# Rail transfer cart, 10 t, fed from its rails

**Who needs it**
- Steel fabricators who move frames and machine parts between halls on floor rails. The operator walks alongside with a pendant or a radio.
- We sell to order, about 60 a year. Maintenance crews want bearings and seals from dealers' stock.

**Site (given)**
- 18 kg/m rails flush with the floor: head 40 mm, 1,435 mm between heads, curves down to 16 m radius. The grooves take flanges 20 mm deep.
- A 5 kVA floor transformer puts 36 V AC across the two running rails, over 80 m.
- Rails bear 45 kN a wheel.
- Grinding dust and scale; two shifts a day.

**Targets**
- Payload 10 t, centred, on bearers or on four feet of at least 150 x 150 mm.
- Flat deck of at least 5.4 x 1.8 m, no more than 850 mm above the rail.
- Nothing further than 1,350 mm from the track's centre line, in curves too.
- At least 40 mm clear above the rail, wheels excepted.
- Empty mass up to 6 t, so that the hall crane can lift it.
- At least 20 m/min loaded, from 1.6 kW of motor power.
- Holds itself when power fails, and can then be freed by hand.
- Light and sound at both ends before it moves.
- An emergency stop at every corner and on the operator's control.
- Greasing and drive checks without a pit or a crane.

**Cost**
- Works cost up to EUR 25,000 at 60 a year.

**Maker**
- A machine builder with its own cutting, forming, welding, machining, painting and wiring. Foundries, forges, plastics moulders, heat treaters, gear cutters and electrical wholesalers are within a day's drive.

**Design reasoning**

## What the track and the load ask

I assume 5 t for the cart, so 15 t runs on the rails. On four load wheels that is 15,000 x 9.81 / 4 = 36.8 kN each, under the rail's 45 kN.

On the 16 m curve the outer wheel travels further than the inner one by 2 x 737.5 / 16,000 = 9.2% of the centre line's length. The rails are also the two supply poles, so no metal path may join left and right wheels.

## Getting 6 m of deck round a 16 m curve

| Choice | Option | Result |
|---|---|---|
| Running gear | Four wheels fixed to the frame, 3.2 m apart | Each meets the curved rail at asin(1,600/16,000) = 5.7°; flanges scrub and climb |
| | Two bogies with two axle lines each | Steer well, but double the load wheels and bearings |
| | **Two single-axle bogies with guide wheels** | Four load wheels; light guide wheels steer |
| Frame | Slab deck | 40 mm plate sags 30 mm over 3.2 m; 73 mm would sag 5 mm, but weighs 6.9 t alone |
| | **10 mm deck on two box beams** | Sags 1.6 mm |
| Drive | A motor, reducer and brake for each wheel | Two of everything, and two controllers |
| | **One motor and a differential** | Cheaper; loaded, the 8 kN peak needs a friction of 8 / (73.6 - 8.8) = 0.12 on half the weight less four guide springs, and dry steel gives about 0.15 |
| Insulation | At eight bearing housings and the couplings | More joints to insulate |
| | **Between each wheel and its hub** | Four joints |

A guide wheel runs 350 mm ahead of each load wheel and another 350 mm behind, so one leads either way. The outer rail bends towards the flanges by 350² / (2 x 16,718) = 3.7 mm there, inside the 5 mm flange play. The swivels stop at ±7°.

The deck is 6.0 x 2.0 m. In the curve its corners reach 1,183 mm from the track's centre line. A 2.4 m deck would reach 1,380 mm, so it is out.

## Fitting everything under the deck

A 300 mm wheel lets the bogie start 336 mm above the rail. The bogie takes 130, the gap at the slewing ring 64, the beam 230 and the deck 10: 770 mm. A 400 mm wheel would give 870 mm and miss the limit.

A single-axle bogie would tip about its axle, so its pivot must carry moments. A four-point ball slewing ring, 493 x 307 x 70 mm, does this and leaves its middle free for cables.

Each box beam has two 15 mm webs, 210 mm high, on a 230 x 20 mm flange. With all 10 t at mid-length, M = 98.1 x 3.2 / 4 / 2 = 39 kN m a beam. Counting 200 mm of deck, the section modulus is 726 cm³ and the stress 54 MPa.

Four trunnions of 70 mm take the slings. If two carry 5 t at their outer rims, 85 mm from the weakest section, they see 62 MPa.

## Drive: one motor, two unequal wheels

- **Speed:** 1,500 rpm through 57 : 1 on a 300 mm wheel gives 24.8 m/min.
- **Torque:** 1.6 kW gives 10 N m at the motor and about 490 N m at the wheels after losses. That is 3.3 kN, or 2.2% of the loaded weight. The short peak is 1,200 N m; the reducer is rated 1,500.
- **Brake:** 16 N m, spring-applied, gives 16 x 57 = 912 N m, or 6.1 kN at the rails. That holds the loaded cart on slopes up to 6.1 / 147 = 4%.
- **Differential:** it has only a 100 N m drag washer, because the guide wheels must steer against it.
- **Mounting:** the reducer hangs by its foot. Pin-and-bush couplings with a 4 mm gap pass only torque.

Each load wheel has a short axle between two 22216 spherical roller bearings, which forgive small errors of the welded cheeks.

## Current and steering through the same small wheels

Each of the eight 250 mm guide wheels sits in a fork under a sliding laminate block. Its spring is compressed 22 mm at 100 N/mm: 2.2 kN. A brush on the wheel takes the current past the bearings. Four brushes a rail share an estimated 123 A, so each carries 31 A of its rated 60 A. At 36 V that is 4.4 of the transformer's 5 kVA; the voltage lost along 80 m of rail is still to be worked out.

The leading flange may see a side force of 6.2 kN, an estimate still to be tested. A 70 mm steel shank carries its moment into the block.

## Pieces, materials and processes

At 60 carts a year no die pays. Plate parts are therefore cut to profile, and accuracy is machined in after welding.

| Family | Material | Process and what it asks |
|---|---|---|
| Deck, main webs and flanges, bolster webs and plates, bogie beams and cheeks | S355 | Laser or plasma, welded; ring seats, cheeks and saddles faced afterwards |
| Cross beams, diaphragms, ribs, skirts, covers, brackets, guards | S235 | Laser, some bent or sawn; flat shapes |
| Load wheels | 42CrMo4 | Sand cast, turned, tread hardened for two shifts |
| Bearing housings | Ductile iron | Sand cast; turned from both ends |
| Axles, half shafts | 42CrMo4 | Turned, keywayed, ground |
| Hubs, couplings, guide wheels, pins | C45 | Turned; guide-wheel treads and flanges hardened |
| Insulating sleeves and washers, sliders | Phenolic laminate | Turned or milled |
| Electrical box | S235 | Laser, bent, painted |
| Heat sink | Aluminium 6063 | Sawn from finned profile |

Motor, reducer, brake, slewing rings, bearings, seals, brushes and switchgear are bought. Bearings and seals are standard sizes.

## Cables, grease and stops

Supply cables rise through a 120 mm hole in each swivel, motor and brake cables through the drive bogie's, and all run in steel conduits to one box. The box is a drawer: unplugged, and with two screws out, it slides through the side door. Plugs are keyed so that only the two like supplies interchange.

Steel lines bring grease to each ring and each inner axle bearing from nipples in the 20 mm slot over the wheel cover, which a grease gun's coupler of about 15 mm passes. The outer bearings are greased through the cover's arch.

The stop contacts are in series and carry the contactor coils' and brake's current themselves, so a welded relay contact cannot defeat them. Each corner has a button, and so has the middle of the plain side. Without the one at the door side's drive-end corner, the nearest would be 2.7 m off, round the cart's end; its lead crosses under the frame from the plain side's button. Beacons with sounders start 2 s before the cart.

## Building and servicing it

1. Weld the frame upside down on its deck; face the ring seats.
2. Weld and machine the bogies; fit the guide wheels.
3. Bolt on the rings, then the bogies.
4. Fit the wheel sets, drive, couplings and guards.
5. Slide in the wired box and plug it up.
6. Turn the cart over; fit the skirts, door, covers and hatch lids.

Three flush hatches lie side by side, the middle one over the motor and brake; they end just beside the reducer. Slider nipples are reached by taking off a wheel cover, six bolts; reach from there round the guide wheels to the brushes is to be tested.

## Check against the brief

| Target | Verdict |
|---|---|
| 10 t | Beams met on yield, 54 of 355 MPa; fatigue of their welds to be worked out; single feet on deck panels, hatch lids and the 150 mm overhang outside the beams to be worked out and tested |
| Deck size and height | Met: 6.0 x 2.0 m, 770 mm |
| 1,350 mm from centre line | Met: 1,183 mm in the curve |
| 40 mm clear | Met: 50 mm, under reducer and motor |
| 45 kN a wheel | Met on level rails, 36.8 kN; twisted track, with only 8.2 kN to spare, needs the rocking idle bogie below and is to be tested with it |
| 6 t empty | About 5 t estimated; to be weighed |
| 20 m/min from 1.6 kW | 24.8 m/min by gearing; loaded run in the curve to be tested |
| Holds, frees by hand | Met with both driven wheels on the rail, missed if twisted track lifts one; a pull handle behind the door lifts the brake |
| Warning at both ends | Met: a beacon with sounder at each end, 2 s ahead |
| Stop at every corner | Met: a button at each corner, one in the middle of the plain side and one on the operator's control, all in series |
| Service without pit or crane | Greasing met; reach from the hatches to motor and brake, half a metre down, and to the reducer's plugs and the guarded couplings to be tested |
| Dealer bearings and seals | Met for wheels and shafts: 22216, 3306-2RS and DIN 3760 seals; dealers still to be asked whether they stock the slewing rings |
| Dust, two shifts | To be tested; seals and covers serve it |
| EUR 25,000 | Not costed; pieces and hours to be added up before release; one drive, cut plate and no dies serve it |

Weak spots, all still open:

- The swivels do not level the wheels. If twisted track lifts a driven wheel of the empty cart, the drag washer leaves only 100 / 0.15 = 0.7 kN of drive or braking. Before release the idle bogie must therefore be made to rock about an axis along the track, within the deck's height limit and only between stops, with the cart's steadiness checked for a load that touches down on an idle-end corner first.
- Friction in a slider can leave a leading guide wheel an estimated 8 mm high over a dip, with 12 mm of flange engaged. The slideway therefore needs a low-friction lining or more length, until the wheel drops the full 6 mm that its keeper allows under its full side force.
- Slings touch the plain deck edge and need corner protectors. From the middle of a trunnion's groove that edge lies 92.5 mm outward and 87 mm up, so a sling leans out at 47°. It passes the outer rim 40 mm above the trunnion's axis, where the rim reaches 55, and rubs there too. A rounded guide fixed to the edge would lean it out further. Lifting on bare slings is thus missed: before release, guides and trunnions must be worked out together, so that a sling rises clear of the rims and the flat deck stays at least 1.8 m wide.

The model doesn't have these changes yet: it still lacks the rocking idle bogie, the freer sliders and the sling guides with their altered trunnions.

design.py (build123d, millimetres) builds the pieces and their assembly, and ends with product, the parts list, where each made piece names the folder of its shop programs. Its other words: bodies: what moves as one, the first standing still; joins: how the copies of a body hold; joints: a tree, each at 0 in the pose drawn; stops: copies that meet at the end of a range; couples: gears, screws, belts and cables; rolls: how it runs on the floor; springs: their two ends; cables: drawn only; order: each copy with the way it comes from, and how far; show: about six seconds of the product at work; along: threaded on before the wire is fixed; carries: the load of its use; yearly: how many are made in a year; spec: the ratings, loads, sizes and flows of such a product; drives: what moves each axis; tools: tool points with their payload; unit: two parts of one bought reducer or screw. Part 1 of 5:

FILE: design.py
"""Rail transfer cart for 10 t, fed with 36 V from its rails, on two swivelling bogies. x is across the track, y along it."""

import math

from build123d import *


# ---------------------------------------------------------------- track and axes; heights count from the rail head
GAUGE, RAIL_HEAD, FLANGE_PLAY = 1435, 40, 5  # 18 kg/m rail, inner gauge; play of each flange
FLANGE_H = 20  # the flanges run this deep in the floor's groove, whose bottom is z = 0
WHEELBASE, CURVE_R = 3200, 16000
SWIVEL = math.degrees(math.asin(WHEELBASE / 2 / CURVE_R))  # the bogies stand square to the curve
SWIVEL_MAX = 7
PAYLOAD_KG, RATIO, MOTOR_RPM = 10000, 57, 1500

# ---------------------------------------------------------------- deck and skin
LENGTH, WIDTH, DECK_Z, DECK_T = 6000, 2000, 770, 10
UNDER = DECK_Z - DECK_T
LIP, SKIN_T, SKIN_LOW, SKIN_CLIP, SEAM = 4, 5, 120, 35, 0.5
SIDE_X, END_Y = WIDTH / 2 - LIP - SKIN_T, LENGTH / 2 - LIP - SKIN_T  # inner faces of skirts and end plates
SKIN_BOLT, SKIN_BOLT_Z = 10, 695
SIDE_BOLTS, SIDE_BOLT_SPAN, END_BOLTS, END_BOLT_SPAN = 8, 5800, 4, 1800
LOW_BOLT, CORNER_BOLT = (785, 210), (2958, 188)
OPENING_L, OPENING_Z = 1120, 520
POCKET_Y, POCKET_L, POCKET_Z = 1850, 235, 640
VENT_Y, VENT_Z, VENT_W, VENT_H, VENT_POINT, VENT_PITCH, VENTS = 2770, 255, 25, 126, 35, 51, 3
DOOR_W, DOOR_H, DOOR_Z, DOOR_GAP = 380, 270, 480, 2
HINGE_D, HINGE_L, HINGE_PIN, HINGE_SPAN = 10, 50, 6, 140
LATCH_Y, LATCH_Z, LATCH_W, LATCH_L, LATCH_OUT = -160, 530, 28, 125, 10
DOOR_STOP = (30, 8, 200)  # width, thickness, length
LATCH_PEG, PEG_D, LATCH_PAD, PAD_SQUEEZE = 90, 8, (4, 50), 1.2  # the cam presses into a sponge pad behind the strip
LATCH_GRIP = SKIN_T + DOOR_STOP[1] + LATCH_PAD[0] - PAD_SQUEEZE
LATCH_WASHER = (15, 5.3, 1)  # ISO 7093 M5; it keeps the cam on its square
DOOR_STOP_Y = 8 - (DOOR_W + DOOR_STOP[0]) / 2
RATING_PLATE, RATING_AT, RIVET_D, RIVET_EDGE = (290, 112, 1), (350, 553), 4, 10
SLOT_X, SLOT_W, SLOT_LOW, SLOT_TOP = 790, 95, 425, 590
BUFFER_W, BUFFER_H, BUFFER_OUT, BUFFER_WALL, BUFFER_Z = 80, 110, 100, 6, 680
SWITCH_X, SWITCH_Z, SWITCH_SCREWS = 878, 165, [(-14, -32), (14, 32)]
POST, POST_WALL, POST_Y, POST_LOW, POST_TOP = 45, 3, 2540, 80, 758
POST_PLATE, POST_BOLTS = (170, 140, 6), (112, 100)
POST_Z = POST_TOP - POST_PLATE[1] / 2
COVER_L, COVER_TOP, ARCH_W, ARCH_TOP = 1090, 500, 150, 272
COVER_X = SIDE_X - 10  # inner face; the covers stand back, so that they swing in behind the skirts with 11 to spare
COVER_PADS, COVER_BOLT_SPAN = [(-425, 358), (40, 378), (410, 358)], 100  # along the bogie, and height
TRUNNION_D, TRUNNION_RIM, TRUNNION_RIM_T, TRUNNION_L, TRUNNION_Z = 70, 110, 15, 115, 673  # a sling's eye has 32 between rim and deck
BUTTON_Z, END_STOP_Y = 590, 2640  # a stop button behind the post at every corner
STOP_LEAD_Z, STOP_SADDLE_YS = BUTTON_Z - 12, (400, 1050, 1700, 2350)  # the lead along the plain side
CORNER_LEAD_Y = -2610  # the lead to the door side's drive-end corner, under the last cross beam
SIDE_STOP_Y, PENDANT_Y = -70, 50  # a fifth one and the pendant's socket, in the middle of the plain side

# ---------------------------------------------------------------- frame
BEAM_X, BEAM_W, BEAM_LOW, BEAM_END = 750, 200, 530, 2830  # two welded box beams
WEB_T, FLANGE_T, FLANGE_W, RIB_T, PAD_T = 15, 20, 230, 10, 12
WEB_LOW, BEAM_IN, BEAM_OUT = BEAM_LOW + FLANGE_T, BEAM_X - BEAM_W / 2, BEAM_X + BEAM_W / 2
FIT_UP, RAT_HOLE = 0.5, 20  # play of a stiffener in its notches; corner cut that clears a weld
BENT_T, BENT_R = 8, 16  # cross beams, and the radius of all thick bends
CROSS_LOW, CROSS_FLANGE, CROSS_YS = 560, 80, (520, 840, 2160, 2560)
STIFFENER_X, STIFFENER_H = 220, 80
HATCH, HATCH_R, HATCH_GAP, HATCH_Y, HATCH_PITCH = (360, 480), 20, 2, -1120, 437
HATCH_LAP, HATCH_LEDGE, HATCH_CORNER = 20, 25, 80  # their frames: under the deck, under the lid, and the radius that leaves room for the screws
HATCH_SCREW, HATCH_SCREWS, HATCH_HEAD, HATCH_SINK = (10, 20), (300, 420), 22.4, 0.3  # countersunk, just below the deck
HATCHES = [(k * HATCH_PITCH, HATCH_Y) for k in (-1, 0, 1)]
BOLSTER_WEB_Y, BOLSTER_W, SEAT_PLATE_T, SEAT_DEPTH = 198, 540, 30, 3  # the seats of the rings are faced after welding
BOLSTER_LOW, BOLSTER_TOP = BEAM_LOW, BEAM_LOW + SEAT_PLATE_T
CARRIER_LOW = 630  # lower edge of all that carries the skirts' top bolts
OUTRIGGER_T, OUTRIGGER_FLANGE, OUTRIGGER_HOLE = 10, 80, 48
HANGER, HANGER_WALL, HANGER_LOW, HANGER_HEAD = 60, 10, 160, 130
RIB_L = SIDE_X - PAD_T - BEAM_OUT
CONDUIT_D, CONDUIT_WALL, CONDUIT_HOLE, CONDUIT_Z, SIGNAL_X = 48.3, 3.2, 49, 640, 600
CONDUIT_HOLE_Z = CONDUIT_Z + (CONDUIT_HOLE - CONDUIT_D) / 2  # the conduits lie in the bottom of their holes
CONDUIT_FROM, POWER_CONDUIT_L, SIGNAL_CONDUIT_L, CROSS_CONDUIT_X, CROSS_CONDUIT_L = 480, 950, 2380, 90, 480
CROSS_CONDUIT_Y, CROSS_CONDUIT_Z = 50, CROSS_LOW - CONDUIT_D / 2
CABLE_WAY, CABLE_HOLE, CABLE_BORE = 120, 50, 36  # through the pivot; through a bogie web; in bushes and grommets
STOP_D, STOP_L, STOP_X = 50, 90, 500
SHELF, SHELF_Z, BEACON_Y, BEACON_PCD, LENS_THREAD, SADDLE_Z = 126, 600, 2914, 98, 76, 325
BEACON_GLAND, BEACON_GLANDS, SWITCH_GLAND = 56, {"box": (-1, 25), "stop": (1, 16), "switch": (1, 36)}, 64  # from their middles to where the cables leave; side and height
RELEASE_AT, RELEASE_LUG, RELEASE_THREAD, RELEASE_PULL = (-915, -254, 580), 50, 12, 25  # handle behind the door that lifts the brake without power
RELEASE_SADDLE_Y, SADDLE_RISE = -700, 15

# ---------------------------------------------------------------- bogie; x along its axle, -y toward the cart's end
RING_OD, RING_ID, RING_H, RING_STEP = 493, 307, 70, 10  # four-point slewing ring, size 010.25.400
RING_PCD_IN, RING_PCD_OUT, RING_BOLTS, RING_BOLT = 343, 457, 20, 16
RING_RACE = (RING_OD + RING_ID) / 4
INNER_SEAT, OUTER_SEAT = 2 * (RING_RACE - 1) + 0.2, (2 * RING_RACE - 10, RING_OD + 0.2)  # recesses that centre the two rings
HEAD_GROOVE, HEAD_GROOVE_DEPTH = (RING_PCD_IN - 36, RING_PCD_IN + 36), 8  # clears the inner ring's bolt heads
ACCESS_HOLE = 48  # one between each pair of those bolts: a socket reaches ten with the bogie at one stop, and ten at the other
TOOL_HOLE = 6.6  # for the screws that hold a plate while it is milled
BOLSTER_TOOLING, BOGIE_TOOLING, CHEEK_TOOLING = (600, 300), (640, 140), [(x, 166) for x in (-105, -35, 35, 105)]
RING_LOW = BOLSTER_LOW + SEAT_DEPTH - RING_H
BOGIE_TOP = RING_LOW + SEAT_DEPTH
BOGIE_WEB_H, BOGIE_W, BOGIE_HALF, BOGIE_WEB_Y, BOGIE_DISC, SOCKET_HOLE = 80, 280, 828, 102, 530, 40
BOGIE_WEB_TOP = BOGIE_TOP - SEAT_PLATE_T
BOGIE_WEB_LOW = BOGIE_WEB_TOP - BOGIE_WEB_H
BOGIE_LOW = BOGIE_WEB_LOW - FLANGE_T
GUSSET_X, GUSSET_REACH, GUSSET_TOE = 37, 250, 10  # under the ring's seat, where it overhangs the webs
BOGIE_MID, BOGIE_FACE = (BOGIE_WEB_LOW + BOGIE_WEB_TOP) / 2, BOGIE_WEB_Y + WEB_T / 2
STOP_Y = (BOGIE_W / 2 + STOP_D / 2 + STOP_X * math.sin(math.radians(SWIVEL_MAX))) / math.cos(math.radians(SWIVEL_MAX))
CHEEK_T, CHEEK_FACE, CHEEK_W, CHEEK_NECK, CHEEK_LOW = 25, 90, 300, 240, 60
CHEEK_STOCK, CHEEK_STEP = 3, 145  # the housings' faces are milled so deep and so high after welding, with the saddles, and lie 180 apart within 0.2
COVER_BAR, COVER_BAR_L, COVER_STUB, COVER_WALL, COVER_PAD = 60, 920, 50, 5, (70, 140)  # behind the covers
COVER_BAR_X, COVER_BAR_Z = BOGIE_HALF + WEB_T + COVER_BAR / 2, (COVER_PADS[0][1] + COVER_PADS[1][1]) / 2
COVER_STUB_L = COVER_X - PAD_T - COVER_BAR_X - COVER_BAR / 2
GREASE_BLOCK, GREASE_PITCH, GREASE_BLOCK_X, LINE_Z = (80, 12), 40, 800, 510  # its nipples feed the ring and the inner axle bearing, and face the slot over the wheel cover
LINE_D, FITTING_L, ELBOW_RISE, LINE_RISER = 6, 20, 12, (290, 152)  # steel grease lines; height at which one leaves the bearing, and y at which it passes the bogie's edge
CLIP_X, JUMPER_X, CLIP_REACH, CLIP_RISE = 450, 572, 14.5, 7.8  # P-clips of the brush leads

# ---------------------------------------------------------------- wheel set; z along the axle, outward from the rail's middle
WHEEL_D, TREAD_W, WHEEL_FLANGE_T, ROOT_R = 300, 70, 20, 5
AXLE_Z, WHEEL_X, WHEEL_HALF = WHEEL_D / 2, (GAUGE + RAIL_HEAD) / 2, (TREAD_W + WHEEL_FLANGE_T) / 2
FLANGE_FACE = -RAIL_HEAD / 2 - FLANGE_PLAY
WHEEL_WEB, WHEEL_RECESS, WHEEL_BORE = 36, 230, 135
WHEEL_BOLTS, WHEEL_PCD, WHEEL_BOLT, BOLT_TUBE_D, BOLT_TUBE_BORE, BOLT_TUBE_HOLE, WASHER_BORE = 4, 176, 16, 22, 17, 22.5, WHEEL_BORE + 0.5
INSULATION, HUB_D, HUB_FLANGE_D, HUB_FLANGE_T, HUB_END, CLAMP_T = 5, 125, 216, 18, 55, 12
PACK = WHEEL_WEB / 2 + INSULATION
HUB_BACK = -PACK - HUB_FLANGE_T
SEAT_D, LAND_D, SLIP, PRESS = 90, 100, 0.06, 0.08  # wheel seat, seal land; play of a slip fit, interference of a hub or sleeve
BEARING_D, BEARING_OD, BEARING_W, BEARING_AT, BEARING_FIT = 80, 140, 33, 78, 0.02  # 22216 on m6
CLIP_GROOVE, CLIP_SLOT, CLIP_T = 76.5, 2.65, 2.5  # DIN 471 80
BEARING_END = BEARING_AT + BEARING_W
AXLE_END, CENTRE_DEPTH = BEARING_END + 9, 5
SEAL_OD, SEAL_W, SHAFT_SEAL, HOUSING_THROAT = 120, 12, (70, 90, 10), 112  # DIN 3760
SPIGOT_D, SPIGOT_FROM, HOUSING_D, HOUSING_FLANGE_D, HOUSING_FLANGE_T, HOUSING_FLAT = 170, 60, 190, 280, 20, 98
HOUSING_END, HOUSING_BOLT, HOUSING_BOLTS = BEARING_END + 10, 20, (90, 224)  # bolts apart, upright and lengthwise
CAP_T, THROUGH_CAP_T, CAP_PCD, CAP_BOLT, CAP_TAP, CAP_ROOM, CAP_FLOOR = 12, 16, 166, 10, 26, 126, 2
END_FLOAT = 0.5  # on each side of an outer ring, so that the cheeks cannot pinch the bearings
NIPPLE_D, NIPPLE_R = 10, 55  # M10 x 1; off centre in a through cap
WHEEL_KEY, COUPLING_KEY, REDUCER_KEY = (25, 14, 80, 9, 5.4), (18, 11, 70, 7, 4.4), (18, 11, 100, 7, 4.4)  # DIN 6885: b, h, l, t1, t2
WHEEL_KEY_AT = (HUB_BACK + HUB_END) / 2

# ---------------------------------------------------------------- drive
SHAFT_D, COLLAR_D, COUPLING_X, COUPLING_L = 60, 70, 250, 80
COUPLING_SEAT, HOLLOW_SEAT = SHAFT_D + 0.06, SHAFT_D - 0.04  # pressed into a coupling, sliding in the reducer
COUPLING_D, COUPLING_HUB, COUPLING_T, COUPLING_PCD, COUPLING_BOLTS, COUPLING_HOLE = 176, 100, 20, 135, 4, 12.5
COUPLING_GAP, BUSH_HOLE, BUSH_SQUEEZE, BUSH_SLEEVE = 4, 25, 0.2, 16  # pin-and-bush couplings: each half has four pins, whose rubber bushes lie in the other
HALF_SHAFT_END, BUSH_L = COUPLING_X - COUPLING_GAP, COUPLING_GAP + COUPLING_T + 1
DRIVE_END = COUPLING_X - WHEEL_X
REDUCER, REDUCER_L, HOLLOW_D, HOLLOW_HALF = 200, 250, 85, 120
SHAFT_HEIGHT, FOOT, FOOT_BOLT, FOOT_BOLTS = 140, (276, 260, 20), 16, (236, 210)  # the reducer hangs by its foot, so that the couplings pass only torque
SEAT_BAR, SEAT_BAR_H, SEAT_TAP = (40, 50), BOGIE_LOW - AXLE_Z - SHAFT_HEIGHT, 36  # two bars under the bogie, faced after welding in one setting with the saddles
FOOT_DOWEL, DOWEL_Y, DOWEL_DEPTH = (12, 40), 70, 20  # one in each bar keeps the reducer in line with the axles
MOTOR_D, MOTOR_L, MOTOR_PCD, MOTOR_SPIGOT, MOTOR_FLANGE_T, MOTOR_SHAFT = 170, 330, 215, 180, 16, 28  # IEC FF215
FIN_D, FIN_T, FIN_PITCH, FIN_FROM, MOTOR_GLAND_R = 196, 3, 15, 30, 118  # the fan blows along the fins
TERMINAL_BOX, TERMINAL_FROM, TERMINAL_R, SMALL_GLAND = (60, 70, 90), 130, 110, (16, 15)  # on the motor; it also takes the leads of brake and thermal switch
TERMINAL_MID, TERMINAL_END, TERMINAL_TOP = TERMINAL_FROM + TERMINAL_BOX[2] / 2, TERMINAL_FROM + TERMINAL_BOX[2], TERMINAL_R + TERMINAL_BOX[1] / 2
BRAKE_D, BRAKE_L, BRAKE_PCD, BRAKE_BORE, BRAKE_HUB, BRAKE_DISC, BRAKE_PLATE = 128, 48.4, 112, 20, 34, 9, 7
LEVER_AT, LEVER_L, LEVER_D, LEVER_PIN, LEVER_SWING, LEVER_LUG = 36, 180, 10, 6, 8, 416  # the brake's hand release, and the lug for its cable on the cowl
GUARD_X, GUARD_L, GUARD_W, GUARD_H, GUARD_EAR, GUARD_T, GUARD_GAP = 350, 380, 98, 281, 38, 3, 2  # halves of the shaft guards
GUARD_Z = BOGIE_LOW - GUARD_H + GUARD_T
FAN_D, FAN_AT, FAN_HUB, FAN_GROOVE, COWL_FROM, COWL_L, COWL_T, COWL_TURNS = 176, 390, 25, 19, 310, 120, 2, (0, 120, 240)
COWL_D = FIN_D + 2 * COWL_T
FAN_KEY = (6, 6, 18, 3.5, 2.8)  # DIN 6885, in line with the brake's key

# ---------------------------------------------------------------- guide and collector wheel; origin at its centre
GUIDE_D, GUIDE_Y, GUIDE_FLANGE_T = 250, 350, 15  # one ahead of each load wheel and one behind it, so that one leads either way
GUIDE_HALF = (TREAD_W + GUIDE_FLANGE_T) / 2
GUIDE_X, GUIDE_Z = WHEEL_X + FLANGE_FACE - GUIDE_FLANGE_T + GUIDE_HALF, GUIDE_D / 2
GUIDE_BEARING, BORE_GROOVE, BORE_SLOT = (30, 72, 30.2), 75, 2.65  # a pair of 3306-2RS, DIN 472 72
FORK_IN, FORK_T, FORK_R, FORK_H, BRIDGE_W = 48, 12, 60, 155, 140
FORK_OUT, FORK_TOP = FORK_IN + FORK_T, FORK_H + FORK_T
PIN_HEAD, PIN_SHOULDER = 90, 40
PIN_EYE, PIN_THREAD, PIN_RELIEF, PIN_END = GUIDE_BEARING[0] + BEARING_FIT, 20, 16.4, -92
GUIDE_TUBE, GUIDE_WALL, GUIDE_TOP, GUIDE_LID = 120, 10, 355, 136
GUIDE_WAY, WAY_R, WAY_RELIEF = 104, 12, (105, 20)  # the slideway, milled in the tube after its arm is welded on; wider under the lid's weld
GREASE_Z, GREASE_GROOVE = 135, (16, 1.5)  # round the slider, above its foot; the nipple faces the wheel opening, over the cover's bar
GUIDE_ARM, GUIDE_ARM_WALL, RISE, DROOP = BOGIE_WEB_H, 8, 8, 6  # the arm fills the room between the bogie's plates, and is welded to their edges
TUBE_LOW = FORK_TOP + RISE + 6  # the live fork stays 6 off the tube when the slider meets the lid
SLIDER, SLIDER_R, SLIDER_H = GUIDE_WAY - 0.6, WAY_R + 1, GUIDE_TOP - FORK_TOP - RISE
SHANK_D, SHANK_L, SHANK_PILOT, BOND = 70, 60, (60, 6), 0.3  # the fork's steel shank takes the flange's moment into the slider, in which it is set with epoxy
SHANK_PIN, SHANK_PIN_Z = (10, 90), 30  # it keeps the fork square to the slider, and ends 6 inside the laminate
STEM_D, STEM_BORE, STEM_L, STEM_THREAD, STEM_WASHER = 20, 13, 100, 12, (37, 13, 3)  # the keeper: a tube and a washer on a bolt
STEM_TAP = 36  # depth of the keeper's hole in the slider
SPRING_OD, SPRING_WIRE, SPRING_COILS, SPRING_FREE, SPRING_POCKET = 64, 9, 4, 104, 68  # 2.2 kN as fitted
SPRING_SEAT = GUIDE_TOP + PAD_T + DROOP - STEM_L
SPRING_L = GUIDE_TOP - SPRING_SEAT
BRUSH, BRUSH_R, HOLDER_D, HOLDER_L, HOLDER_SCREWS = (25, 20, 45), 88, 40, 75, 68

# ---------------------------------------------------------------- electrical box; origin in the middle of its floor. It is a drawer: unplugged, it slides out through the door
BOX_X, BOX_D, BOX_L, BOX_H, BOX_T, BOX_PLAY = -480, 800, 340, 171, 3, 1
ROOF_Z, BOX_FRONT_X = BEAM_LOW - BENT_T, BOX_X - BOX_D / 2 + BOX_T
BOX_FLOOR = ROOF_Z - BOX_PLAY - BOX_H + BOX_T
CRADLE_D, CRADLE_W, CRADLE_EAR, BOX_BOLTS = 790, 540, 45, (700, 590)  # it carries the box, and the cables at both its sides
CRADLE_FLOOR, CRADLE_H = BOX_FLOOR - BOX_T, BOX_H + BOX_PLAY + BOX_T
BOX_GUIDE, ROOF_HANGER_X, ROOF_HANGER_L = (8, 20, 760), -300, 200
BOX_BAR_H, BOX_SCREWS, FRONT_TOP, GRIP, GRIP_Z = 30, 280, 252, (110, 28), 224  # two screws hold the front, which has a slot to pull by
BOX_SCREW_Z, PANEL_HOLE, POWER_BARREL = BEAM_LOW + BOX_BAR_H / 2 - BOX_FLOOR, 22.3, 36
PANEL = {"Key switch": [(-58, 85)], "Fuse holder": [(-58, 35), (-58, 135)], "Panel lamp": [(55, 95)]}  # fuses for the converter and for the charging resistor
POWER_AT = {"near supply": (-115, 138), "motor": (-115, 82), "far supply": (115, 138)}  # sockets in the front
SIGNAL_AT = {"brake": (-115, 28), "far end": (135, 88), "side": (97, 55), "near end": (135, 22)}
CODING = {"Power": 90, "Motor": 150, "Signal": 60, "Brake": 90, "Near end": 120, "Far end": 150, "Pendant": 135}  # degrees between the two keys of each kind of socket
POWER_KINDS = {"Power": ("near supply", "far supply"), "Motor": ("motor",)}  # only the two supplies, which are wired alike, share a coding
SIGNAL_KINDS = {"Signal": ("side",), "Brake": ("brake",), "Near end": ("near end",), "Far end": ("far end",)}
POWER_EXIT, SIGNAL_EXIT, POWER_BACK = (35, 52), (26, 41), 33  # where the cable leaves a plug, sideways and out; a power socket's terminals
UNIT_SCREW, UNIT_FOOT, STUD_L, AERIAL_AT = 5, 4, 16, (120, 130)
BREAKER, BREAKER_Z, BREAKER_WINDOW, BREAKER_SCREWS, BREAKER_STUDS = (148, 54, 67), 84, (52, 42), [(-50, 0), (50, 0)], (110, 26)  # it stands upright
UNITS = {  # places on the floor, size, screw holes
    "Rectifier": ([], (66, 54, 30), [(-40, 0), (40, 0)]),
    "Capacitor": ([(90, -80), (172, -80), (254, -80)], (76, 76, 115), [(0, -46), (0, 46)]),
    "Contactor": ([(0, -122), (0, -20)], (56, 70, 95), [(-38, 0), (38, 0)]),  # for the motor; for the line
    "Resistor": ([(335, 0)], (70, 48, 26), [(-45, 0), (45, 0)]),  # for braking
    "Charging resistor": ([(115, 6)], (70, 30, 26), [(-45, 0), (45, 0)]),
    "Controller": ([(-160, -92)], (170, 136, 60), [(-93, -55), (-93, 55), (93, -55), (93, 55)]),
    "Converter": ([(65, 102)], (140, 98, 38), [(-78, 0), (78, 0)]),
    "Receiver": ([(255, 102)], (140, 85, 70), [(-78, 0), (78, 0)]),
}
SINK, SINK_BASE, SINK_FINS, SINK_FIN_T, SINK_SCREWS, SINK_TAP = (150, 160, 60), 16, 15, 4, (126, 136), 13  # on the back, with its fins upright
SINK_AT, SINK_WINDOW, RECTIFIER_RISE, RECTIFIER_STUDS = (-80, 84), (102, 62), 26, (36, 28)
BOARD, BOARD_AT, BOARD_SPAN, BOARD_ROW, HEADER_H, STANDOFF_D, STANDOFF_L = (200, 110, 1.6), (-150, 102), (188, 98), 35, 12, 4.2, 12
PLUGS = {  # keyed plugs of the relay board: x, row, poles
    "far end": (-70, 1, 6), "side": (-24, 1, 9), "near end": (24, 1, 6), "supply": (60, 1, 2),
    "lamp": (-88, -1, 2), "key": (-71, -1, 3), "brake": (-49, -1, 4), "controller": (-19, -1, 6), "motor contactor": (11, -1, 4), "line contactor": (36, -1, 4), "receiver": (71, -1, 8),
}

# ---------------------------------------------------------------- standard parts
DRIVE_BOLT, BOX_BOLT, SMALL_SCREW, BOARD_SCREW = 12, 8, 6, 3
CLEAR = {3: 3.4, 5: 5.5, 6: 6.6, 8: 9, 10: 11, 12: 13.5, 16: 17.5, 20: 22}
HEX = {5: (8, 3.5), 6: (10, 4), 8: (13, 5.3), 10: (16, 6.4), 12: (18, 7.5), 16: (24, 10), 20: (30, 12.5)}  # across flats, head height
HEX_BOLTS = {  # ISO 4017, class 8.8: thread and length
    "Inner ring bolt": (RING_BOLT, 90), "Outer ring bolt": (RING_BOLT, 55), "Wheel bolt": (WHEEL_BOLT, 75), "Housing bolt": (HOUSING_BOLT, 45), "Cap bolt": (CAP_BOLT, 30),
    "Coupling bolt": (DRIVE_BOLT, 65), "Foot bolt": (FOOT_BOLT, 45), "Motor bolt": (DRIVE_BOLT, 30), "Keeper bolt": (STEM_THREAD, 130),
    "Box bolt": (BOX_BOLT, 10), "Box screw": (BOX_BOLT, 12), "Guard bolt": (BOX_BOLT, 16), "Latch screw": (5, 8),
}
CAP_SCREWS = {  # ISO 4762
    "Holder screw": (SMALL_SCREW, 16), "Brake screw": (SMALL_SCREW, 60), "Cowl screw": (5, 10), "Beacon screw": (UNIT_SCREW, 12), "Switch screw": (UNIT_SCREW, 12),
    "Clip screw": (SMALL_SCREW, 12), "Unit screw": (UNIT_SCREW, 12), "Board screw": (BOARD_SCREW, 6),
}
FLANGE_BOLTS = {"Skirt bolt": 20, "Cover bolt": 20, "Post bolt": 25}  # DIN 6921: lengths
SIGNS, UP, DOWN = (-1, 1), (Align.CENTER, Align.CENTER, Align.MIN), (Align.CENTER, Align.CENTER, Align.MAX)


def spread(count, span):
    return [span * (k / (count - 1) - 0.5) for k in range(count)]


def grid(size, at=(0, 0)):
    return [(at[0] + a * size[0] / 2, at[1] + b * size[1] / 2) for b in SIGNS for a in SIGNS]


def circle_of(pcd, count, start=None):
    """Points on a bolt circle; without a start they straddle the axes."""
    turns = [math.radians((180 / count if start is None else start) + 360 * k / count) for k in range(count)]
    return [(pcd / 2 * math.cos(t), pcd / 2 * math.sin(t)) for t in turns]


def broken(*corners):
    """A half section as (radius, z) points; a third number chamfers that corner."""
    points = []
    for before, here, after in zip(corners[-1:] + corners, corners, corners[1:] + corners):
        for other in (before, after) if len(here) == 3 else ():
            share = here[2] / math.dist(here[:2], other[:2])
            points.append((here[0] + (other[0] - here[0]) * share, here[1] + (other[1] - here[1]) * share))
        points += [here] if len(here) == 2 else []
    return points


def ring_section(bore, outside, low, high, edge=0.5):
    return broken((bore / 2, low, edge), (outside / 2, low, edge), (outside / 2, high, edge), (bore / 2, high, edge))


def centre_hole(z, inward):
    """The end of a shaft that is held between centres, from its axis outward."""
    return [(0, z + inward * CENTRE_DEPTH), (CENTRE_DEPTH * math.tan(math.radians(30)), z)]


def axle_section(driven):
    seat, groove = (BEARING_D + BEARING_FIT) / 2, CLIP_GROOVE / 2
    journal = [(seat, AXLE_END, 1), (seat, BEARING_END + CLIP_SLOT), (groove, BEARING_END + CLIP_SLOT), (groove, BEARING_END), (seat, BEARING_END)]
    middle = [(seat, BEARING_AT - 0.5), ((SEAT_D + PRESS) / 2, BEARING_AT - 0.5, 1), ((SEAT_D + PRESS) / 2, HUB_BACK), (LAND_D / 2, HUB_BACK, 0.5), (LAND_D / 2, -BEARING_AT, 2), (seat, -BEARING_AT)]
    shoulder, end = DRIVE_END + COUPLING_L, COUPLING_SEAT / 2
    tail = [(SHAFT_SEAL[0] / 2, -AXLE_END), (SHAFT_SEAL[0] / 2, shoulder, 1.5), (end, shoulder), (end, DRIVE_END + 1, 1)] if driven else []
    return broken(*centre_hole(AXLE_END, -1), *journal, *middle, *[(r, -z, *c) for r, z, *c in reversed(journal)], *tail, *centre_hole(DRIVE_END + 1 if driven else -AXLE_END, 1)[::-1])


def cap_section(thickness, *inside):
    """A bearing cap, with z = 0 on the housing's end."""
    nose = BEARING_END + END_FLOAT - HOUSING_END
    return broken((CAP_ROOM / 2, CAP_FLOOR), (CAP_ROOM / 2, nose), (BEARING_OD / 2 - 0.05, nose, 1), (BEARING_OD / 2 - 0.05, 0), (HOUSING_D / 2, 0), (HOUSING_D / 2, thickness, 2), *inside)


# Half sections of the turned pieces
TRUNNION = broken((0, 0), (TRUNNION_RIM / 2, 0), (TRUNNION_RIM / 2, TRUNNION_RIM_T), (TRUNNION_D / 2, TRUNNION_RIM_T), (TRUNNION_D / 2, TRUNNION_L - TRUNNION_RIM_T),
                  (TRUNNION_RIM / 2, TRUNNION_L - TRUNNION_RIM_T), (TRUNNION_RIM / 2, TRUNNION_L, 3), (0, TRUNNION_L))
HUB = broken((SEAT_D / 2, HUB_BACK, 1), (HUB_FLANGE_D / 2, HUB_BACK, 1), (HUB_FLANGE_D / 2, -PACK, 1), (HUB_D / 2, -PACK), (HUB_D / 2, HUB_END, 1), (SEAT_D / 2, HUB_END, 1))
SLEEVE = ring_section(HUB_D - PRESS, WHEEL_BORE + PRESS, -PACK + 0.2, PACK - 0.2, 0.8)
SPACER_BORE = SEAT_D + PRESS + 2 * SLIP
AXLE_SPACER = broken((SPACER_BORE / 2, HUB_END, 0.5), (LAND_D / 2, HUB_END, 0.5), (LAND_D / 2, BEARING_AT, 1.5), (SPACER_BORE / 2, BEARING_AT, 0.5))
HOUSING = broken((SEAL_OD / 2, SPIGOT_FROM, 1), ((SPIGOT_D - SLIP) / 2, SPIGOT_FROM, 2), ((SPIGOT_D - SLIP) / 2, CHEEK_FACE), (HOUSING_FLANGE_D / 2, CHEEK_FACE, 1),
                 (HOUSING_FLANGE_D / 2, CHEEK_FACE + HOUSING_FLANGE_T, 2), (HOUSING_D / 2, CHEEK_FACE + HOUSING_FLANGE_T), (HOUSING_D / 2, HOUSING_END, 1),
                 (BEARING_OD / 2, HOUSING_END, 1), (BEARING_OD / 2, BEARING_AT - END_FLOAT), (HOUSING_THROAT / 2, BEARING_AT - END_FLOAT),
                 (HOUSING_THROAT / 2, SPIGOT_FROM + SEAL_W + 0.5), (SEAL_OD / 2, SPIGOT_FROM + SEAL_W + 0.5))
BLIND_CAP = cap_section(CAP_T, (0, CAP_T), (0, CAP_FLOOR))
THROUGH_CAP = cap_section(THROUGH_CAP_T, (SHAFT_SEAL[1] / 2, THROUGH_CAP_T, 1), (SHAFT_SEAL[1] / 2, THROUGH_CAP_T - SHAFT_SEAL[2] - 0.5),
                          (SHAFT_SEAL[0] / 2 + 3, THROUGH_CAP_T - SHAFT_SEAL[2] - 0.5), (SHAFT_SEAL[0] / 2 + 3, CAP_FLOOR))
HALF_SHAFT = broken(*centre_hole(1, 1), (HOLLOW_SEAT / 2, 1, 1), (HOLLOW_SEAT / 2, HOLLOW_HALF), (COLLAR_D / 2, HOLLOW_HALF, 0.5), (COLLAR_D / 2, HALF_SHAFT_END - COUPLING_L, 0.5),
                    (COUPLING_SEAT / 2, HALF_SHAFT_END - COUPLING_L), (COUPLING_SEAT / 2, HALF_SHAFT_END - 1, 1), *centre_hole(HALF_SHAFT_END - 1, -1)[::-1])
COUPLING = broken((SHAFT_D / 2, 0, 1), (COUPLING_D / 2, 0, 1), (COUPLING_D / 2, COUPLING_T, 1), (COUPLING_HUB / 2, COUPLING_T), (COUPLING_HUB / 2, COUPLING_L, 2), (SHAFT_D / 2, COUPLING_L, 1))
GUIDE_SEAT, GUIDE_BORE = GUIDE_BEARING[2], GUIDE_BEARING[1] - BEARING_FIT  # N7, as the outer rings turn
GUIDE_WHEEL = broken((GUIDE_BORE / 2 - 4, -GUIDE_HALF, 1), (GUIDE_Z + FLANGE_H, -GUIDE_HALF, 2), (GUIDE_Z + FLANGE_H, GUIDE_FLANGE_T - GUIDE_HALF - 4), (GUIDE_Z, GUIDE_FLANGE_T - GUIDE_HALF),
                     (GUIDE_Z, GUIDE_HALF, 3), (GUIDE_BORE / 2, GUIDE_HALF, 1), (GUIDE_BORE / 2, GUIDE_SEAT + BORE_SLOT), (BORE_GROOVE / 2, GUIDE_SEAT + BORE_SLOT),
                     (BORE_GROOVE / 2, GUIDE_SEAT), (GUIDE_BORE / 2, GUIDE_SEAT), (GUIDE_BORE / 2, -GUIDE_SEAT), (GUIDE_BORE / 2 - 4, -GUIDE_SEAT))
GUIDE_PIN = broken(*centre_hole(PIN_END, 1), (PIN_THREAD / 2, PIN_END, 1.8), (PIN_THREAD / 2, -FORK_OUT - 2), (PIN_RELIEF / 2, -FORK_OUT - 2), (PIN_RELIEF / 2, 3 - FORK_OUT),
                   ((GUIDE_BEARING[0] - BEARING_FIT) / 2, 3 - FORK_OUT, 1), ((GUIDE_BEARING[0] - BEARING_FIT) / 2, GUIDE_SEAT), ((PIN_SHOULDER - SLIP) / 2, GUIDE_SEAT, 0.5), ((PIN_SHOULDER - SLIP) / 2, FORK_OUT),
                   (PIN_HEAD / 2, FORK_OUT), (PIN_HEAD / 2, FORK_OUT + 10, 2), (PIN_HEAD / 2 - 15, FORK_OUT + 10), (PIN_HEAD / 2 - 15, FORK_OUT + 18, 2), (0, FORK_OUT + 18))
FORK_SHANK = broken((0, -SHANK_PILOT[1]), (SHANK_PILOT[0] / 2, -SHANK_PILOT[1], 1), (SHANK_PILOT[0] / 2, 0), (SHANK_D / 2, 0), (SHANK_D / 2, SHANK_L, 1), (0, SHANK_L))
GUIDE_SLEEVE = ring_section(GUIDE_BEARING[0] + 0.2, PIN_SHOULDER, -FORK_IN, -GUIDE_SEAT)

# Hole patterns
SIDE_BOLT_YS, END_BOLT_XS = spread(SIDE_BOLTS, SIDE_BOLT_SPAN), spread(END_BOLTS, END_BOLT_SPAN)
SKIRT_HOLES = [(y, SKIN_BOLT_Z) for y in SIDE_BOLT_YS] + [(s * y, z) for y, z in (LOW_BOLT, CORNER_BOLT) for s in SIGNS]
POST_HOLES = [hole for s in SIGNS for hole in grid(POST_BOLTS, (s * POST_Y, POST_Z))]
COVER_HOLES = [(y, z + s * COVER_BOLT_SPAN / 2) for y, z in COVER_PADS for s in SIGNS]
RIVET_HOLES = grid((RATING_PLATE[0] - 2 * RIVET_EDGE, RATING_PLATE[1] - 2 * RIVET_EDGE), RATING_AT)
FLOOR_HOLES = [(at[0] + x, at[1] + y) for places, size, screws in UNITS.values() for at in places for x, y in screws]
BOARD_HOLES = [(x, s * BOARD_SPAN[1] / 2) for s in SIGNS for x in spread(3, BOARD_SPAN[0])]
STANDOFF_HOLES = [(BOARD_AT[0] + x, BOARD_AT[1] + y) for x, y in BOARD_HOLES]
SINK_HOLES = grid(SINK_SCREWS) + [(RECTIFIER_RISE, x) for x, _ in UNITS["Rectifier"][2]]
BOX_BAR_HOLES = [(s * BOX_SCREWS / 2, 0) for s in SIGNS]
SEAT_HOLES = [(0, s * FOOT_BOLTS[1] / 2) for s in SIGNS]
HATCH_HOLES, GREASE_PORTS = grid(HATCH_SCREWS), [(s * GREASE_PITCH / 2, 0) for s in SIGNS]
RING_PORTS = [Rot(0, 0, turn) * Pos(RING_OD / 2, 0, LINE_Z - RING_LOW) * Rot(0, 90, 0) for turn in (0, 180)]
PIN_HOLES, BUSH_HOLES = (circle_of(COUPLING_PCD, COUPLING_BOLTS, s * 90 / COUPLING_BOLTS) for s in SIGNS)
INNER_RING_HOLES, OUTER_RING_HOLES = circle_of(RING_PCD_IN, RING_BOLTS), circle_of(RING_PCD_OUT, RING_BOLTS, 0)
ACCESS_HOLES = circle_of(RING_PCD_IN, RING_BOLTS // 2)
GUARD_BOLTS = [(s * (GUARD_L / 2 - 70), GUARD_W + GUARD_EAR - 15) for s in SIGNS]
GUARD_HOLES = [(sx * GUARD_X + x, sy * (GUARD_GAP + y)) for sx in SIGNS for sy in SIGNS for x, y in GUARD_BOLTS]
CLIP_HOLES = [(s * CLIP_X, BOGIE_MID - CLIP_REACH) for s in SIGNS]
JUMPER_HOLES = [(s * (JUMPER_X - CLIP_REACH), 0) for s in SIGNS]
HOLDER_HOLES = [(s * HOLDER_SCREWS / 2, BRUSH_R) for s in SIGNS]
COWL_SCREWS = [Rot(0, 0, turn) * Pos(COWL_D / 2, 0, (COWL_FROM + MOTOR_L) / 2) * Rot(0, 90, 0) for turn in COWL_TURNS]


# ---------------------------------------------------------------- features
def span(x0, x1, y0, y1, mode=Mode.ADD):
    with Locations(((x0 + x1) / 2, (y0 + y1) / 2)):
        Rectangle(abs(x1 - x0), abs(y1 - y0), mode=mode)


def holes(d, points):
    with Locations(*points):
        Circle(d / 2, mode=Mode.SUBTRACT)


def bores(d, points, top, depth):
    """Upright holes, from the face at top downward."""
    with Locations(*[(x, y, top) for x, y in points]):
        Cylinder(d / 2, depth, align=DOWN, mode=Mode.SUBTRACT)


def drum(d, low, high, at=(0, 0), mode=Mode.ADD):
    with Locations((*at, low)):
        Cylinder(d / 2, high - low, align=UP, mode=mode)


def block(x, y, low, high, at=(0, 0), mode=Mode.ADD):
    with Locations((*at, low)):
        Box(x, y, high - low, align=UP, mode=mode)


def turned(points):
    with BuildSketch(Plane.XZ) as half:
        Polygon(*points, align=None)
    revolve(half.sketch, Axis.Z)


def hexagon(across, low, high):
    with BuildSketch(Plane.XY.offset(low)) as flats:
        RegularPolygon(across / 2, 6, major_radius=False)
    extrude(flats.sketch, high - low)


def key_seat(key, d, at):
    """A shaft's closed keyway, on its +x side."""
    with BuildSketch(Plane((d / 2 - key[3], 0, at), (0, 0, 1), (1, 0, 0))) as slot:
        SlotOverall(key[2], key[0])
    extrude(slot.sketch, key[1], mode=Mode.SUBTRACT)


def keyway(key, d, low, high):
    """A hub's keyway, on its +x side."""
    block(d / 2 + key[4], key[0], low, high, (d / 4 + key[4] / 2, 0), Mode.SUBTRACT)


def flat_plate(width, height, thickness):
    with BuildPart() as plate:
        Box(width, height, thickness)
    return plate.part


def box_tube(width, height, wall, length):
    with BuildPart() as tube:
        with BuildSketch():
            RectangleRounded(width, height, 2 * wall)
            RectangleRounded(width - 2 * wall, height - 2 * wall, wall, mode=Mode.SUBTRACT)
        extrude(amount=length)
    return tube.part


def round_tube(d, bore, length):
    with BuildPart() as tube:
        drum(d, 0, length)
        drum(bore, 0, length, mode=Mode.SUBTRACT)
    return tube.part


def lathe_piece(points):
    with BuildPart() as piece:
        turned(points)
    return piece.part


# ---------------------------------------------------------------- frame; plates lie about their middle plane, and an upright one's y is its height
def make_deck_plate():
    with BuildPart() as deck:
        with BuildSketch():
            RectangleRounded(WIDTH, LENGTH, LIP)
            with Locations(*HATCHES):
                RectangleRounded(*HATCH, HATCH_R, mode=Mode.SUBTRACT)
        extrude(amount=DECK_T / 2, both=True)
    return deck.part


def make_hatch_frame():
    with BuildPart() as frame:
        with BuildSketch():
            RectangleRounded(*[side + 2 * HATCH_LAP for side in HATCH], HATCH_R)
            RectangleRounded(*[side - 2 * HATCH_LEDGE for side in HATCH], HATCH_CORNER, mode=Mode.SUBTRACT)
            holes(HATCH_SCREW[0], HATCH_HOLES)
        extrude(amount=PAD_T / 2, both=True)
    return frame.part


def make_hatch_lid():
    with BuildPart() as lid:
        with BuildSketch():
            RectangleRounded(*[side - 2 * HATCH_GAP for side in HATCH], HATCH_R - HATCH_GAP)
            holes(HATCH_SCREW[0], [(0, 0)])  # tapped, for an eye bolt to lift it by
        extrude(amount=DECK_T / 2, both=True)
        with Locations(*[(x, y, DECK_T / 2) for x, y in HATCH_HOLES]):
            CounterSinkHole(CLEAR[HATCH_SCREW[0]] / 2, HATCH_HEAD / 2 + HATCH_SINK, counter_sink_angle=90)
    return lid.part


def make_main_web():
    return flat_plate(2 * BEAM_END, UNDER - WEB_LOW, WEB_T)


def make_main_flange():
    return flat_plate(2 * BEAM_END, FLANGE_W, FLANGE_T)


def make_diaphragm():
    with BuildPart() as plate:
        with BuildSketch() as outline:
            Rectangle(BEAM_W - 2 * WEB_T, UNDER - WEB_LOW)
            chamfer(outline.vertices(), RAT_HOLE)
        extrude(amount=RIB_T / 2, both=True)
    return plate.part


def make_stiffener():
    with BuildPart() as bar:
        block(RIB_T, STIFFENER_H, 0, 2 * BEAM_END)
    return bar.part


def cross_web(low):
    """A web between the main beams, notched over the stiffeners, with three holes for conduits."""
    with BuildSketch() as web:
        span(-BEAM_IN, BEAM_IN, low, UNDER)
        chamfer(web.vertices().group_by(Axis.Y)[-1], RAT_HOLE)
        for s in SIGNS:
            span(s * STIFFENER_X - RIB_T / 2 - FIT_UP, s * STIFFENER_X + RIB_T / 2 + FIT_UP, UNDER - STIFFENER_H - FIT_UP, UNDER, Mode.SUBTRACT)
        holes(CONDUIT_HOLE, [(x, CONDUIT_HOLE_Z) for x in (-SIGNAL_X, 0, SIGNAL_X)])
    return web.sketch


def bent_flange(plane, corner, height, t):
    """The bend and the flange that rise from a flat web's edge; in the plane, x points away from the web."""
    with BuildSketch(plane) as section:
        with Locations((corner - t - BENT_R, t + BENT_R)):
            Circle(t + BENT_R)
            Circle(BENT_R, mode=Mode.SUBTRACT)
            Rectangle(t + BENT_R, t + BENT_R, align=(Align.MIN, Align.MAX), mode=Mode.INTERSECT)
        span(corner - t, corner, t + BENT_R, height)
    return section.sketch


def make_cross_beam():
    with BuildPart() as beam:
        extrude(cross_web(CROSS_LOW + BENT_T + BENT_R), BENT_T)
        extrude(bent_flange(Plane((0, 0, 0), (0, -1, 0), (-1, 0, 0)), -CROSS_LOW, CROSS_FLANGE, BENT_T), BEAM_IN, both=True)
    return beam.part


def make_bolster_web():
    with BuildPart() as web:
        extrude(cross_web(BOLSTER_TOP), FLANGE_T / 2, both=True)
    return web.part


def make_bolster_rib():
    """Under a stiffener; two of them and the webs frame the ring's seat"""
    return flat_plate(2 * BOLSTER_WEB_Y - FLANGE_T, UNDER - STIFFENER_H - BOLSTER_TOP, RIB_T)


def make_bolster_plate():
    with BuildPart() as plate:
        with BuildSketch():
            Rectangle(2 * BEAM_X - FLANGE_W, BOLSTER_W)
            holes(CABLE_WAY, [(0, 0)])
            holes(RING_BOLT, INNER_RING_HOLES)
            holes(TOOL_HOLE, grid(BOLSTER_TOOLING))
        extrude(amount=SEAT_PLATE_T / 2, both=True)
        bores(INNER_SEAT, [(0, 0)], SEAT_PLATE_T / 2, SEAT_DEPTH)
    return plate.part


def make_swivel_stop():
    with BuildPart() as stop:
        drum(STOP_D, 0, STOP_L)
    return stop.part


def make_end_beam():
    with BuildPart() as beam:
        with BuildSketch():
            span(-BEAM_OUT - 30, BEAM_OUT + 30, BEAM_LOW - 10, UNDER)
            holes(CONDUIT_HOLE, [(SIGNAL_X, CONDUIT_HOLE_Z)])
        extrude(amount=FLANGE_T / 2, both=True)
    return beam.part


def make_rib():
    return flat_plate(RIB_L, UNDER - CARRIER_LOW, RIB_T)


def make_end_bar():
    with BuildPart() as bar:
        with BuildSketch():
            span(PAD_T - SIDE_X, SIDE_X - PAD_T, BUFFER_Z - BUFFER_H / 2 - 15, UNDER)
            holes(SKIN_BOLT, [(x, SKIN_BOLT_Z) for x in END_BOLT_XS])
        extrude(amount=PAD_T / 2, both=True)
    return bar.part


def make_outrigger():
    reach, high = SIDE_X - BEAM_OUT, UNDER - CARRIER_LOW
    with BuildPart() as bracket:
        with BuildSketch():
            span(0, reach - OUTRIGGER_T - BENT_R, -high / 2, high / 2)
        extrude(amount=OUTRIGGER_T)
        extrude(bent_flange(Plane.XZ, reach, OUTRIGGER_FLANGE, OUTRIGGER_T), high / 2, both=True)
        with Locations(Plane((reach, 0, OUTRIGGER_HOLE), z_dir=(1, 0, 0))):
            bores(SKIN_BOLT, [(0, 0)], 0, OUTRIGGER_T)
    return bracket.part


def make_corner_hanger():
    with BuildPart() as hanger:
        with BuildSketch() as outline:
            span(END_Y - HANGER_HEAD, END_Y, CARRIER_LOW, UNDER)
            span(END_Y - HANGER, END_Y, HANGER_LOW, UNDER)
            fillet(outline.vertices().filter_by_position(Axis.Y, CARRIER_LOW - 1, CARRIER_LOW + 1).sort_by(Axis.X)[-1], 30)
            holes(SKIN_BOLT, [(SIDE_BOLT_YS[-1], SKIN_BOLT_Z), CORNER_BOLT])
        extrude(amount=PAD_T / 2, both=True)
    return hanger.part


def make_skirt_hanger():
    with BuildPart() as angle:
        with BuildSketch():
            span(0, HANGER, 0, HANGER_WALL)
            span(0, HANGER_WALL, 0, HANGER)
        extrude(amount=UNDER - HANGER_LOW)
        with Locations(Plane((HANGER / 2, 0, LOW_BOLT[1] - HANGER_LOW), z_dir=(0, -1, 0))):
            bores(SKIN_BOLT, [(0, 0)], 0, HANGER_WALL)
    return angle.part

def make_post_pad():
    with BuildPart() as pad:
        with BuildSketch():
            span(-POST_PLATE[0] / 2, POST_PLATE[0] / 2, POST_TOP - POST_PLATE[1], UNDER)
            holes(SKIN_BOLT, grid(POST_BOLTS, (0, POST_Z)))
        extrude(amount=PAD_T / 2, both=True)
    return pad.part


def make_trunnion():
    return lathe_piece(TRUNNION)


def make_buffer_tube():
    return box_tube(BUFFER_W, BUFFER_H, BUFFER_WALL, BUFFER_OUT + SKIN_T - BUFFER_WALL)


def tube_cap(width, height, wall):
    with BuildPart() as cap:
        with BuildSketch():
            RectangleRounded(width, height, 2 * wall)
        extrude(amount=wall / 2, both=True)
    return cap.part


def make_buffer_cap():
    return tube_cap(BUFFER_W, BUFFER_H, BUFFER_WALL)


def make_power_conduit():
    return round_tube(CONDUIT_D, CONDUIT_D - 2 * CONDUIT_WALL, POWER_CONDUIT_L)


def make_signal_conduit():
    return round_tube(CONDUIT_D, CONDUIT_D - 2 * CONDUIT_WALL, SIGNAL_CONDUIT_L)


def make_cross_conduit():
    return round_tube(CONDUIT_D, CONDUIT_D - 2 * CONDUIT_WALL, CROSS_CONDUIT_L)


def make_beacon_shelf():
    with BuildPart() as shelf:
        with BuildSketch():
            span(-SHELF / 2, SHELF / 2, BEACON_Y - BEAM_END - FLANGE_T - SHELF, BEACON_Y - BEAM_END - FLANGE_T)
            holes(UNIT_SCREW, circle_of(BEACON_PCD, 3, 90))
        extrude(amount=BENT_T / 2, both=True)
    return shelf.part


def make_box_roof():
    with BuildPart() as roof:
        with BuildSketch():
            RectangleRounded(BOX_D - 2 * BOX_T, CRADLE_W + 2 * CRADLE_EAR + 10, 10)
            holes(BOX_BOLT, grid(BOX_BOLTS))
        extrude(amount=BENT_T / 2, both=True)
    return roof.part


def make_roof_hanger():
    with BuildPart() as bar:
        block(RIB_T, CROSS_LOW - BEAM_LOW, 0, ROOF_HANGER_L)
    return bar.part


def make_box_bar():
    with BuildPart() as bar:
        with BuildSketch():
            Rectangle(BOX_L, BOX_BAR_H)
            holes(BOX_BOLT, BOX_BAR_HOLES)
        extrude(amount=RIB_T / 2, both=True)
    return bar.part


def make_release_lug():
    """Origin on the handle."""
    with BuildPart() as lug:
        with BuildSketch():
            span(0, -BEAM_OUT - RELEASE_AT[0], -RELEASE_LUG / 2, RELEASE_LUG / 2)
            Circle(RELEASE_LUG / 2)
            holes(RELEASE_THREAD, [(0, 0)])
        extrude(amount=PAD_T / 2, both=True)
    return lug.part


# ---------------------------------------------------------------- skin
def skin_outline(half):
    with BuildSketch() as outline:
        span(-half, half, SKIN_LOW, UNDER - SEAM)
        chamfer(outline.vertices().group_by(Axis.Y)[0], SKIN_CLIP)
    return outline.sketch


def skirt_outline():
    with BuildSketch() as skirt:
        add(skin_outline(END_Y - SEAM))
        for s in SIGNS:
            span(s * (WHEELBASE - OPENING_L) / 2, s * (WHEELBASE + OPENING_L) / 2, SKIN_LOW, OPENING_Z, Mode.SUBTRACT)
            span(s * (POCKET_Y - POCKET_L / 2), s * (POCKET_Y + POCKET_L / 2), POCKET_Z, UNDER, Mode.SUBTRACT)
            for k in range(VENTS):  # chevron vents, which let the sounder out
                edge = [(VENT_Y + k * VENT_PITCH + point, VENT_Z + rise * VENT_H / 2) for point, rise in ((0, -1), (VENT_POINT, 0), (0, 1))]
                corners = [(y + VENT_W, z) for y, z in edge] + edge[::-1]
                Polygon(*[(s * y, z) for y, z in corners[::s]], align=None, mode=Mode.SUBTRACT)
        holes(CLEAR[SKIN_BOLT], SKIRT_HOLES + POST_HOLES)
    return skirt.sketch


def make_door_skirt():
    with BuildPart() as skirt:
        with BuildSketch():
            add(skirt_outline())
            span(-DOOR_W / 2, DOOR_W / 2, DOOR_Z - DOOR_H / 2, DOOR_Z + DOOR_H / 2, Mode.SUBTRACT)
            holes(RIVET_D + 0.1, RIVET_HOLES)
            holes(PANEL_HOLE, [(END_STOP_Y, BUTTON_Z)])
        extrude(amount=SKIN_T / 2, both=True)
        bores(PANEL_HOLE, [(-END_STOP_Y, BUTTON_Z)], SKIN_T / 2, SKIN_T)
    return skirt.part


def make_plain_skirt():
    with BuildPart() as skirt:
        with BuildSketch():
            add(skirt_outline())
            holes(PANEL_HOLE, [(y, BUTTON_Z) for y in (-END_STOP_Y, SIDE_STOP_Y, PENDANT_Y, END_STOP_Y)])
        extrude(amount=SKIN_T / 2, both=True)
    return skirt.part


def make_end_plate():
    with BuildPart() as plate:
        with BuildSketch():
            add(skin_outline(SIDE_X + SKIN_T))
            span(SLOT_X - SLOT_W / 2, SLOT_X + SLOT_W / 2, SLOT_LOW + SLOT_W / 2, SLOT_TOP, Mode.SUBTRACT)  # beacon window
            holes(SLOT_W, [(SLOT_X, SLOT_LOW + SLOT_W / 2)])
            with Locations((0, BUFFER_Z)):
                RectangleRounded(BUFFER_W + 12, BUFFER_H + 12, 3 * BUFFER_WALL, mode=Mode.SUBTRACT)
            holes(CLEAR[SKIN_BOLT], [(x, SKIN_BOLT_Z) for x in END_BOLT_XS])
            holes(CLEAR[UNIT_SCREW], [(SWITCH_X + x, SWITCH_Z + z) for x, z in SWITCH_SCREWS])
        extrude(amount=SKIN_T / 2, both=True)
    return plate.part


def make_wheel_cover():
    with BuildPart() as cover:
        with BuildSketch() as outline:
            span(-COVER_L / 2, COVER_L / 2, SKIN_LOW, COVER_TOP)
            fillet(outline.vertices(), 2)
            with Locations((0, SKIN_LOW)):  # arch for the grease gun
                SlotOverall(2 * (ARCH_TOP - SKIN_LOW), ARCH_W, rotation=90, mode=Mode.SUBTRACT)
            holes(CLEAR[SKIN_BOLT], COVER_HOLES)
        extrude(amount=SKIN_T / 2, both=True)
    return cover.part


def make_post():
    return box_tube(POST, POST, POST_WALL, POST_TOP - POST_WALL - POST_LOW)


def make_post_cap():
    return tube_cap(POST, POST, POST_WALL)


def make_post_plate():
    with BuildPart() as plate:
        with BuildSketch():
            RectangleRounded(*POST_PLATE[:2], 3)
            holes(CLEAR[SKIN_BOLT], grid(POST_BOLTS))
        extrude(amount=POST_PLATE[2] / 2, both=True)
    return plate.part


def make_door():
    with BuildPart() as door:
        with BuildSketch():
            with Locations((0, DOOR_Z)):
                RectangleRounded(DOOR_W - 2 * DOOR_GAP, DOOR_H - 2 * DOOR_GAP, 2)
            holes(PANEL_HOLE, [(LATCH_Y, LATCH_Z)])
            holes(PEG_D + 0.3, [(LATCH_Y, LATCH_Z - LATCH_PEG)])  # for the peg that keeps the latch upright
        extrude(amount=SKIN_T / 2, both=True)
    return door.part


def make_door_stop():
    with BuildPart() as strip:
        block(*DOOR_STOP[:2], 0, DOOR_STOP[2])
    return strip.part


def make_rating_plate():
    with BuildPart() as plate:
        with BuildSketch():
            with Locations(RATING_AT):
                RectangleRounded(*RATING_PLATE[:2], 2)
            holes(RIVET_D + 0.1, RIVET_HOLES)
        extrude(amount=RATING_PLATE[2] / 2, both=True)
    return plate.part


# ---------------------------------------------------------------- bogie frame
def make_bogie_top():
    with BuildPart() as plate:
        with BuildSketch() as outline:
            Rectangle(2 * BOGIE_HALF, BOGIE_W)
            Circle(BOGIE_DISC / 2)
            fillet(outline.vertices().filter_by(lambda v: abs(v.X) < BOGIE_DISC / 2 and abs(abs(v.Y) - BOGIE_W / 2) < 1), 100)
            holes(CABLE_WAY, [(0, 0)])
            holes(CLEAR[RING_BOLT], OUTER_RING_HOLES)
            holes(ACCESS_HOLE, ACCESS_HOLES)
            holes(TOOL_HOLE, grid(BOGIE_TOOLING))
        extrude(amount=SEAT_PLATE_T / 2, both=True)
        for (inside, outside), depth in ((OUTER_SEAT, SEAT_DEPTH), (HEAD_GROOVE, HEAD_GROOVE_DEPTH)):
            with BuildSketch(Plane.XY.offset(SEAT_PLATE_T / 2)):
                Circle(outside / 2)
                holes(inside, [(0, 0)])
            extrude(amount=-depth, mode=Mode.SUBTRACT)
    return plate.part


def make_bogie_bottom():
    with BuildPart() as plate:
        with BuildSketch():
            Rectangle(2 * BOGIE_HALF, BOGIE_W)
            holes(SOCKET_HOLE, [(x, y) for x, y in OUTER_RING_HOLES if abs(y) < BOGIE_W / 2])  # a socket reaches the ring's bolts here
            holes(ACCESS_HOLE, [(x, y) for x, y in ACCESS_HOLES if abs(y) < BOGIE_WEB_Y])
            holes(BOX_BOLT, GUARD_HOLES)
            holes(SMALL_SCREW, JUMPER_HOLES)
        extrude(amount=FLANGE_T / 2, both=True)
    return plate.part


def make_bogie_web():
    with BuildPart() as web:
        with BuildSketch():
            span(-BOGIE_HALF, BOGIE_HALF, BOGIE_WEB_LOW, BOGIE_WEB_TOP)
            holes(CABLE_HOLE, [(0, BOGIE_MID)])
            holes(SMALL_SCREW, CLIP_HOLES)
        extrude(amount=WEB_T / 2, both=True)
    return web.part


def make_bogie_gusset():
    with BuildPart() as gusset:
        with BuildSketch() as outline:
            Polygon((BOGIE_FACE, BOGIE_WEB_LOW), (BOGIE_W / 2 - 5, BOGIE_WEB_LOW), (GUSSET_REACH, BOGIE_WEB_TOP - GUSSET_TOE), (GUSSET_REACH, BOGIE_WEB_TOP), (BOGIE_FACE, BOGIE_WEB_TOP), align=None)
            chamfer(outline.vertices().group_by(Axis.X)[0], GUSSET_TOE)
        extrude(amount=PAD_T / 2, both=True)
    return gusset.part
